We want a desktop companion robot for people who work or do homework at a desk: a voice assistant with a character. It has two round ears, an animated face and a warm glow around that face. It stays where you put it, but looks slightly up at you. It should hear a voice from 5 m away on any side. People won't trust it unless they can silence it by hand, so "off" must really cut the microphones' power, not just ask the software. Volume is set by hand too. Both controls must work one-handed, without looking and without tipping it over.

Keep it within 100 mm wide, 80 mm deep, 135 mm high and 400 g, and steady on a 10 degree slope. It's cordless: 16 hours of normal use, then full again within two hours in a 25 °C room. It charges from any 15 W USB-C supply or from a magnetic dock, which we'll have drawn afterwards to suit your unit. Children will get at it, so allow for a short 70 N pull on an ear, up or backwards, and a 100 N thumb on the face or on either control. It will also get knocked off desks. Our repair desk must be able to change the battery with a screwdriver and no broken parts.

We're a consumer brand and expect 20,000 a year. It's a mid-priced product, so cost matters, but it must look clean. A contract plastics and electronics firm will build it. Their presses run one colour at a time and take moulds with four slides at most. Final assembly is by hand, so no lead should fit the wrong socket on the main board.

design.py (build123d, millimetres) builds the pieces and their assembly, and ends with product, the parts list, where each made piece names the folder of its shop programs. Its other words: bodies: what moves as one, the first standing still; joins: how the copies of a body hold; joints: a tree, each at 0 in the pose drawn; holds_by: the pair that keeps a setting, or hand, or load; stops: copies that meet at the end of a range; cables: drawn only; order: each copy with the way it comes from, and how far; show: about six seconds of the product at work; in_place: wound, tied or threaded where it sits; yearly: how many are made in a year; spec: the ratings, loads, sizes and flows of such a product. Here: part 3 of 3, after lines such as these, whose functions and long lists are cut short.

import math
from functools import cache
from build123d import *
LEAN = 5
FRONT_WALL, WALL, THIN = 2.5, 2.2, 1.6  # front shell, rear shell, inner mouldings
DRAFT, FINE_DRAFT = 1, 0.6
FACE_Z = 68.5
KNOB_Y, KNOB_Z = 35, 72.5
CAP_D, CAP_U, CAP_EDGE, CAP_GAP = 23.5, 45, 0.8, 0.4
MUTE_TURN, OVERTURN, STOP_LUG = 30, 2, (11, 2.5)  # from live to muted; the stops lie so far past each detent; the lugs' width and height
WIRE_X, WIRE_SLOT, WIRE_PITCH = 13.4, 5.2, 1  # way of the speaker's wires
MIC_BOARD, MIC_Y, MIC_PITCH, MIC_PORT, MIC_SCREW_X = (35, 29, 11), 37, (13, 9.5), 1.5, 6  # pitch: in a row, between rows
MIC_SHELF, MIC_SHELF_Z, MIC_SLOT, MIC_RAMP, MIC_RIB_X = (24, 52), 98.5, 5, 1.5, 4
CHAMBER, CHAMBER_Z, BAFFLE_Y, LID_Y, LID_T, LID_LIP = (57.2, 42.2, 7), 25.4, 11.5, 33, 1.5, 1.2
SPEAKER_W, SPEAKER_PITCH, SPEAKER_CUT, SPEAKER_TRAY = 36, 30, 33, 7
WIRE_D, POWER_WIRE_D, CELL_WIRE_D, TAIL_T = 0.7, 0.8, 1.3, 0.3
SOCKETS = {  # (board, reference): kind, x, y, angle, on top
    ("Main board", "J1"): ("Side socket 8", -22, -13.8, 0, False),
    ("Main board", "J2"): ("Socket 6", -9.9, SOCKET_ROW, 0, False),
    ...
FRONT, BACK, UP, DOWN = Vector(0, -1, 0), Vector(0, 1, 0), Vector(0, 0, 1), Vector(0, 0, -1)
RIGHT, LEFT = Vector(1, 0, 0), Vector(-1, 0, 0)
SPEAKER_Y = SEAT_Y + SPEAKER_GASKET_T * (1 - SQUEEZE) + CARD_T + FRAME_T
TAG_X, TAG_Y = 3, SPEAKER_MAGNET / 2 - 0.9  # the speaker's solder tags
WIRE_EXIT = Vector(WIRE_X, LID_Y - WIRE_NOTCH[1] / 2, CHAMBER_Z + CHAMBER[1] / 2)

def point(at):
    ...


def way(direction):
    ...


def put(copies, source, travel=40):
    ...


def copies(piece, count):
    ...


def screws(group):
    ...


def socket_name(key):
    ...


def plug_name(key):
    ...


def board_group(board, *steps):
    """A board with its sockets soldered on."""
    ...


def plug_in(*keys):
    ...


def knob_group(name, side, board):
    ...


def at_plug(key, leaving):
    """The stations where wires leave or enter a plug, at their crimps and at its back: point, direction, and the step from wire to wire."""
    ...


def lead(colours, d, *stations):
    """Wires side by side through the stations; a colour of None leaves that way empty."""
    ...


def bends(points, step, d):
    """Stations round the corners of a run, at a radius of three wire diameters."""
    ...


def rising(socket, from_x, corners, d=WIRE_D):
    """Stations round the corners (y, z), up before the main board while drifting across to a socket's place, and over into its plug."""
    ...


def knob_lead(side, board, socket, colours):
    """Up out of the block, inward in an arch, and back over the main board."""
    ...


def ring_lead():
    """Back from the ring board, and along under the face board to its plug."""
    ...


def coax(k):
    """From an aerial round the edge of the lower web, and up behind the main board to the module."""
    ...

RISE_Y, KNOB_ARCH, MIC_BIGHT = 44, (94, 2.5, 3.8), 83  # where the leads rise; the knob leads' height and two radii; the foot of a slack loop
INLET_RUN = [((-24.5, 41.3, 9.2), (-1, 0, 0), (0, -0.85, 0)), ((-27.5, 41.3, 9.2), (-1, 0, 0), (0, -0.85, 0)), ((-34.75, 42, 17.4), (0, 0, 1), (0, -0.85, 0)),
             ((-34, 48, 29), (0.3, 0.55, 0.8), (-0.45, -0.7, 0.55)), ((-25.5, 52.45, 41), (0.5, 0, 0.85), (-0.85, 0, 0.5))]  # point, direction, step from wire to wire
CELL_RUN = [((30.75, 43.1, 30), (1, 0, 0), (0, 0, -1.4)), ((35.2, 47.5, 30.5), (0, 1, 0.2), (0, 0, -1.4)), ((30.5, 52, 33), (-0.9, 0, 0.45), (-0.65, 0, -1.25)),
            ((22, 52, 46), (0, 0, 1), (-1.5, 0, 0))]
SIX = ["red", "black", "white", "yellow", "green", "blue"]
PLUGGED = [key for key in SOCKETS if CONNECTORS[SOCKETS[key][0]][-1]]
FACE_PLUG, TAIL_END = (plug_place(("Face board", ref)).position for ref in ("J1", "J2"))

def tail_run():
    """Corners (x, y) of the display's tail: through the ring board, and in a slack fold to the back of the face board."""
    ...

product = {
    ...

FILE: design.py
    "joins": [
        *[[f"Hub-{k}", f"Knob block-{k}", "press"] for k in (1, 2)],  # knurled
        *[[f"Bush-{k}", f"Hub-{k}", "press"] for k in (1, 2)],  # sold oversize, and drawn at the size that its seat presses it to
        ["Volume cap-1", "Encoder shaft-1", "press"], ["Mute cap-1", "Mute switch stem-1", "press"],  # on crush ribs; with its lock screw out, each pulls off at about 25 N
        *[[grommet, "Chamber lid-1", "snap"] for grommet in copies("Grommet", 3)],  # buttoned into their holes
        ["Chamber lid-1", "Speaker chamber-1", "weld"],  # by ultrasound
        # Tapes, foams, meshes, the film, the aerials, the thermal pad and the feet stick by their own adhesive, which leaves the sound ports bare
        ["Lens-1", "Lens tape-1", "glue"], ["Lens tape-1", "Display carrier-1", "glue"], ["Display gasket-1", "Display carrier-1", "glue"],
        ["Display pad-1", "Display-1", "glue"], ["Grille mesh-1", "Front shell-1", "glue"], ["Grille gasket-1", "Grille mesh-1", "glue"],
        ["Speaker gasket-1", "Speaker chamber-1", "glue"], ["Wire seal-1", "Speaker chamber-1", "glue"],
        ["Microphone gasket-1", "Microphone board-1", "glue"], ["Microphone mesh-1", "Microphone gasket-1", "glue"], ["Microphone film-1", "Microphone mesh-1", "glue"],
        *[[aerial, "Chassis-1", "glue"] for aerial in copies("Aerial", 2)],
        *[[tape, other, "glue"] for tape in copies("Cell tape", 2) for other in ("Chassis-1", "Cell-1")],
        ["Cell protection-1", "Cell-1", "glue"],  # comes welded to the cell's tabs and taped to its end
        ["Thermal pad-1", "Compute module-1", "glue"],
        *[[stuck, "Rear shell-1", "glue"] for stuck in copies("Foot", 4) + copies("Dock magnet", 2)],
        ["Encoder body-1", "Volume board-1", "solder"], ["Mute switch body-1", "Mute board-1", "solder"], ["Compute module-1", "Main board-1", "solder"],
        *[[inlet, "Power board-1", "solder"] for inlet in [*copies("Dock contact", 2), "USB socket-1"]],
        *[[spacer, "Ring board-1", "solder"] for spacer in copies("Spacer", 4)],
        *[[plug, "Compute module-1", "press"] for plug in copies("Aerial plug", 2)],
        *[[socket_name(key), f"{key[0]}-1", "solder"] for key in SOCKETS],
        *[[plug_name(key), socket_name(key), "press"] for key in PLUGGED],  # held by friction bumps, the cell's plug by a latch
    ],
    # Both caps turn: a push 73 mm above the table would tip the robot at 1.3 N, and turning would take 0.05 N m to.
    "joints": [
        {"name": "volume", "type": "hinge", "on": "body", "moves": "volume cap", "at": point((-CAP_U, KNOB_Y, KNOB_Z)), "axis": [1, 0, 0],
         "holds_by": ["Encoder body-1", "Encoder shaft-1"]},  # its detents
        {"name": "mute", "type": "hinge", "on": "body", "moves": "mute cap", "at": point((CAP_U, KNOB_Y, KNOB_Z)), "axis": [1, 0, 0], "range": [-OVERTURN, MUTE_TURN + OVERTURN],
         "holds_by": ["Mute switch body-1", "Mute switch stem-1"]},  # its two detents
    ],
    "stops": [{"joint": "mute", "at": end, "between": ["Mute cap-1", "Lock screw-2"]} for end in (-OVERTURN, MUTE_TURN + OVERTURN)],

    # Rails
    #   VBUS  5 V, 3 A      USB-C socket, dock contacts or both -> an ideal diode each -> fuse -> inlet lead (three wires a pole) -> charger on the main board
    #   VBAT  3.7 V, 2.6 A  charger <-> cell, by the cell lead (plus, thermistor, minus); it charges between 0 and 45 C only
    #   VSYS  3.7 V, 2 A    charger's power path -> module, amplifier, regulators
    #   +3V3  0.2 A         main board's regulator -> clock gate, encoder, mute switch; the face board's own feeds display, ring and light sensor
    #   VMIC  3.3 V, 6 mA   first pole of the mute switch -> microphones; grounded when muted
    # Loads and inputs
    #   speaker 4 ohm       class-D amplifier on the main board, speaker lead
    #   display             face board's controller, flex tail; the face lead brings VSYS and SPI
    #   ring, light sensor  dimming transistor on the ring board and an analogue input of the face board's controller, ring lead
    #   six microphones     three PDM lines and a gated clock, microphone lead
    #   encoder             inputs of the module, volume lead
    #   mute switch         second pole to the module and the clock gate, mute lead
    #   reset button        behind the pinhole, on the module's power key and the charger's QON: pressed, it switches on or off; held 10 s, it cuts the power and restarts
    #   USB data            TVS array at the socket, inlet lead -> module, for recovery
    #   two aerials         the module's U.FL sockets, coax
    # Mean power, W: module 0.35, dimmed display and its controller 0.2, dimmed ring 0.05, speaker 0.05, microphones 0.02; 11.1 Wh last 16 h
    # There is no motor, and so no stop button. Any 15 W USB-C supply, or the dock, fills the cell at 2.6 A in about 90 minutes.
    # The magnetic dock is an article of its own, and only its contacts and magnets are here
    "cables": [
        *lead(["red", "yellow", None, "black"], CELL_WIRE_D, *CELL_RUN, *at_plug(("Main board", "J6"), False)),
        *lead([*["red"] * 3, *["black"] * 3, "white", "green"], POWER_WIRE_D, *at_plug(("Power board", "J1"), True), *INLET_RUN, *at_plug(("Main board", "J1"), False)),
        *lead(SIX, WIRE_D, *at_plug(("Face board", "J1"), True), *rising("J2", FACE_PLUG.X, [(FACE_PLUG.Y, FACE_PLUG.Z), (RISE_Y, FACE_PLUG.Z)])),
        *lead([None, *SIX], WIRE_D, *at_plug(("Microphone board", "J1"), True),
              *rising("J3", SOCKETS["Main board", "J3"][1], [(MIC_Y, MIC_SHELF_Z), (MIC_Y, MIC_BIGHT), (RISE_Y, MIC_BIGHT)])),
        *ring_lead(),
        *knob_lead(-1, "Volume board", "J4", ["red", *["black"] * 3]),
        *knob_lead(1, "Mute board", "J5", ["red", "black", "red", "black", None]),
        *lead(["red", "black"], POWER_WIRE_D, ((0, SPEAKER_Y + SPEAKER_TRAY + 1.5, CHAMBER_Z + TAG_Y + 2.6), BACK, (-2 * TAG_X, 0, 0)),
              ((TAG_X + 4, LID_Y - 2.5, CHAMBER_Z + TAG_Y + 2.4), RIGHT, (0, 1, 0.6)), (WIRE_EXIT + DOWN * THIN, UP, LEFT),
              *rising("J7", WIRE_X, [(WIRE_EXIT.Y, WIRE_EXIT.Z), (WIRE_EXIT.Y, KNOB_Z), (RISE_Y, KNOB_Z)], POWER_WIRE_D)),
        *coax(0), *coax(1),
        *lead(["orange"], TAIL_T, ((*tail_run()[0], FACE_Z), LEFT, UP), *bends([(x, y, FACE_Z) for x, y in tail_run()], UP, TAIL_T),
              (TAIL_END, LEFT, UP)),
    ],
    # Sockets, spacers, module and contacts are placed and reflowed with each board's other parts, not put on one by one
    # Each lead is plugged in at its far end first. The main board's sockets all lie on its back, and take their plugs once it is screwed down.
    "order": [
        board_group("Volume board", put("Encoder body-1, Encoder shaft-1", LEFT, 15)),
        board_group("Mute board", put("Mute switch body-1, Mute switch stem-1", RIGHT, 15)),
        board_group("Main board", put("Compute module-1", BACK, 10)),
        board_group("Power board", put(copies("Dock contact", 2), DOWN, 10), put("USB socket-1", UP, 10), *plug_in(("Power board", "J1"))),
        board_group("Face board"), board_group("Ring board", put(copies("Spacer", 4), BACK, 10)), board_group("Microphone board", *plug_in(("Microphone board", "J1"))),
        knob_group("volume", -1, "Volume board"),
        knob_group("mute", 1, "Mute board"),
        {"group": "chamber", "steps": [
            {"put": ["Speaker chamber-1"]}, put("Speaker gasket-1", BACK), put("Speaker frame-1, Speaker magnet-1, Speaker cone-1, Speaker terminals-1", BACK),
            put(copies("Short screw", 4), BACK), put("Chamber lid-1", BACK), {"put": ["Wire seal-1"], "in_place": "poured"}, put(copies("Grommet", 3), BACK, 10)]},
        {"group": "core", "steps": [
            {"put": ["Chassis-1"]}, put("@volume", BACK), put("@mute", BACK), put(screws("blocks"), FRONT),
            *plug_in(("Volume board", "J1"), ("Mute board", "J1")), put("Aerial-1", LEFT, 15), put("Aerial-2", RIGHT, 15),
            put("@chamber", FRONT), put(copies("Flange screw", 3), FRONT),
            put("@Power board", DOWN), put(screws("power"), DOWN),
            put("@Microphone board", UP), put(screws("microphones"), UP), put("Microphone gasket-1", UP), put("Microphone mesh-1", UP), put("Microphone film-1", UP)]},
        {"group": "back", "steps": [
            {"put": ["Rear shell-1"]}, put(copies("Ear", 2), Vector(UP).rotate(Axis.X, -DRAFT), 20),
            {"put": copies("Ear flange", 2), "path": [way(DOWN * 8), way(FRONT * 30)]}, {"put": screws("ears"), "path": [way(DOWN * 12), way(FRONT * 30)]},
            put(copies("Dock magnet", 2), Vector(FRONT).rotate(Axis.X, LEAN), 30)]},
        {"put": ["Front shell-1"]},
        put("Grille mesh-1", BACK), put("Grille gasket-1", BACK), put("Light ring-1", BACK), put("Display carrier-1", BACK),
        put("Display gasket-1", BACK), put("Display-1", BACK), put("Display pad-1", BACK), put("@Ring board", BACK), put(screws("carrier"), BACK),
        put("@Face board", BACK), put(copies("Machine screw", 4), BACK), *plug_in(("Ring board", "J1"), ("Face board", "J3")),
        put("Lens tape-1", FRONT), put("Lens-1", FRONT),
        put("@core", BACK, 60), put(screws("legs"), BACK, 60), *plug_in(("Face board", "J1")),
        put("@Main board", BACK), put("Thermal pad-1", BACK), put("Heat spreader-1", BACK), put(screws("main"), BACK),
        *plug_in(*[("Main board", ref) for ref in ("J2", "J3", "J4", "J5", "J7")]), put(copies("Aerial plug", 2), BACK, 10),
        put(copies("Cell tape", 2), BACK), put("Cell-1, Cell protection-1", BACK), *plug_in(("Main board", "J1"), ("Main board", "J6")),
        put("@back", BACK, 60), put(screws("top"), BACK, 20), put(copies("Closing screw", 2), DOWN, 20),
        put("Volume cap-1", LEFT, 20), put("Mute cap-1", RIGHT, 20), put(copies("Lock screw", 2), BACK, 20),
        {"put": copies("Foot", 4), "from": [0, 0, -1], "travel": 10},
    ],
    "show": [
        {"light": True, "seconds": 1},  # a spoken word wakes it
        {"move": {"volume": 270}, "seconds": 1.6},
        {"move": {"volume": 120}, "seconds": 1},
        {"move": {"mute": MUTE_TURN}, "seconds": 0.5},
        {"light": False, "seconds": 1},  # the microphones are off
        {"move": {"mute": 0}, "seconds": 0.5},
        {"light": True, "seconds": 0.6},
    ],
    # The loads are brief: a child's pull on an ear, up or back, and a thumb on either cap or the lens.
    "spec": {"size": [90, None, 120], "grams": 340, "volts": 3.7, "watts": 0.7, "run_hours": 16,
             "loads": [*[{"on": "Ear-1", "newtons": 70, "way": way(pull)} for pull in (UP, BACK)], {"on": "Mute cap-1", "newtons": 100, "way": way(LEFT)},
                       {"on": "Volume cap-1", "newtons": 100, "way": way(RIGHT)}, {"on": "Lens-1", "newtons": 100, "way": way(BACK)}]},
}
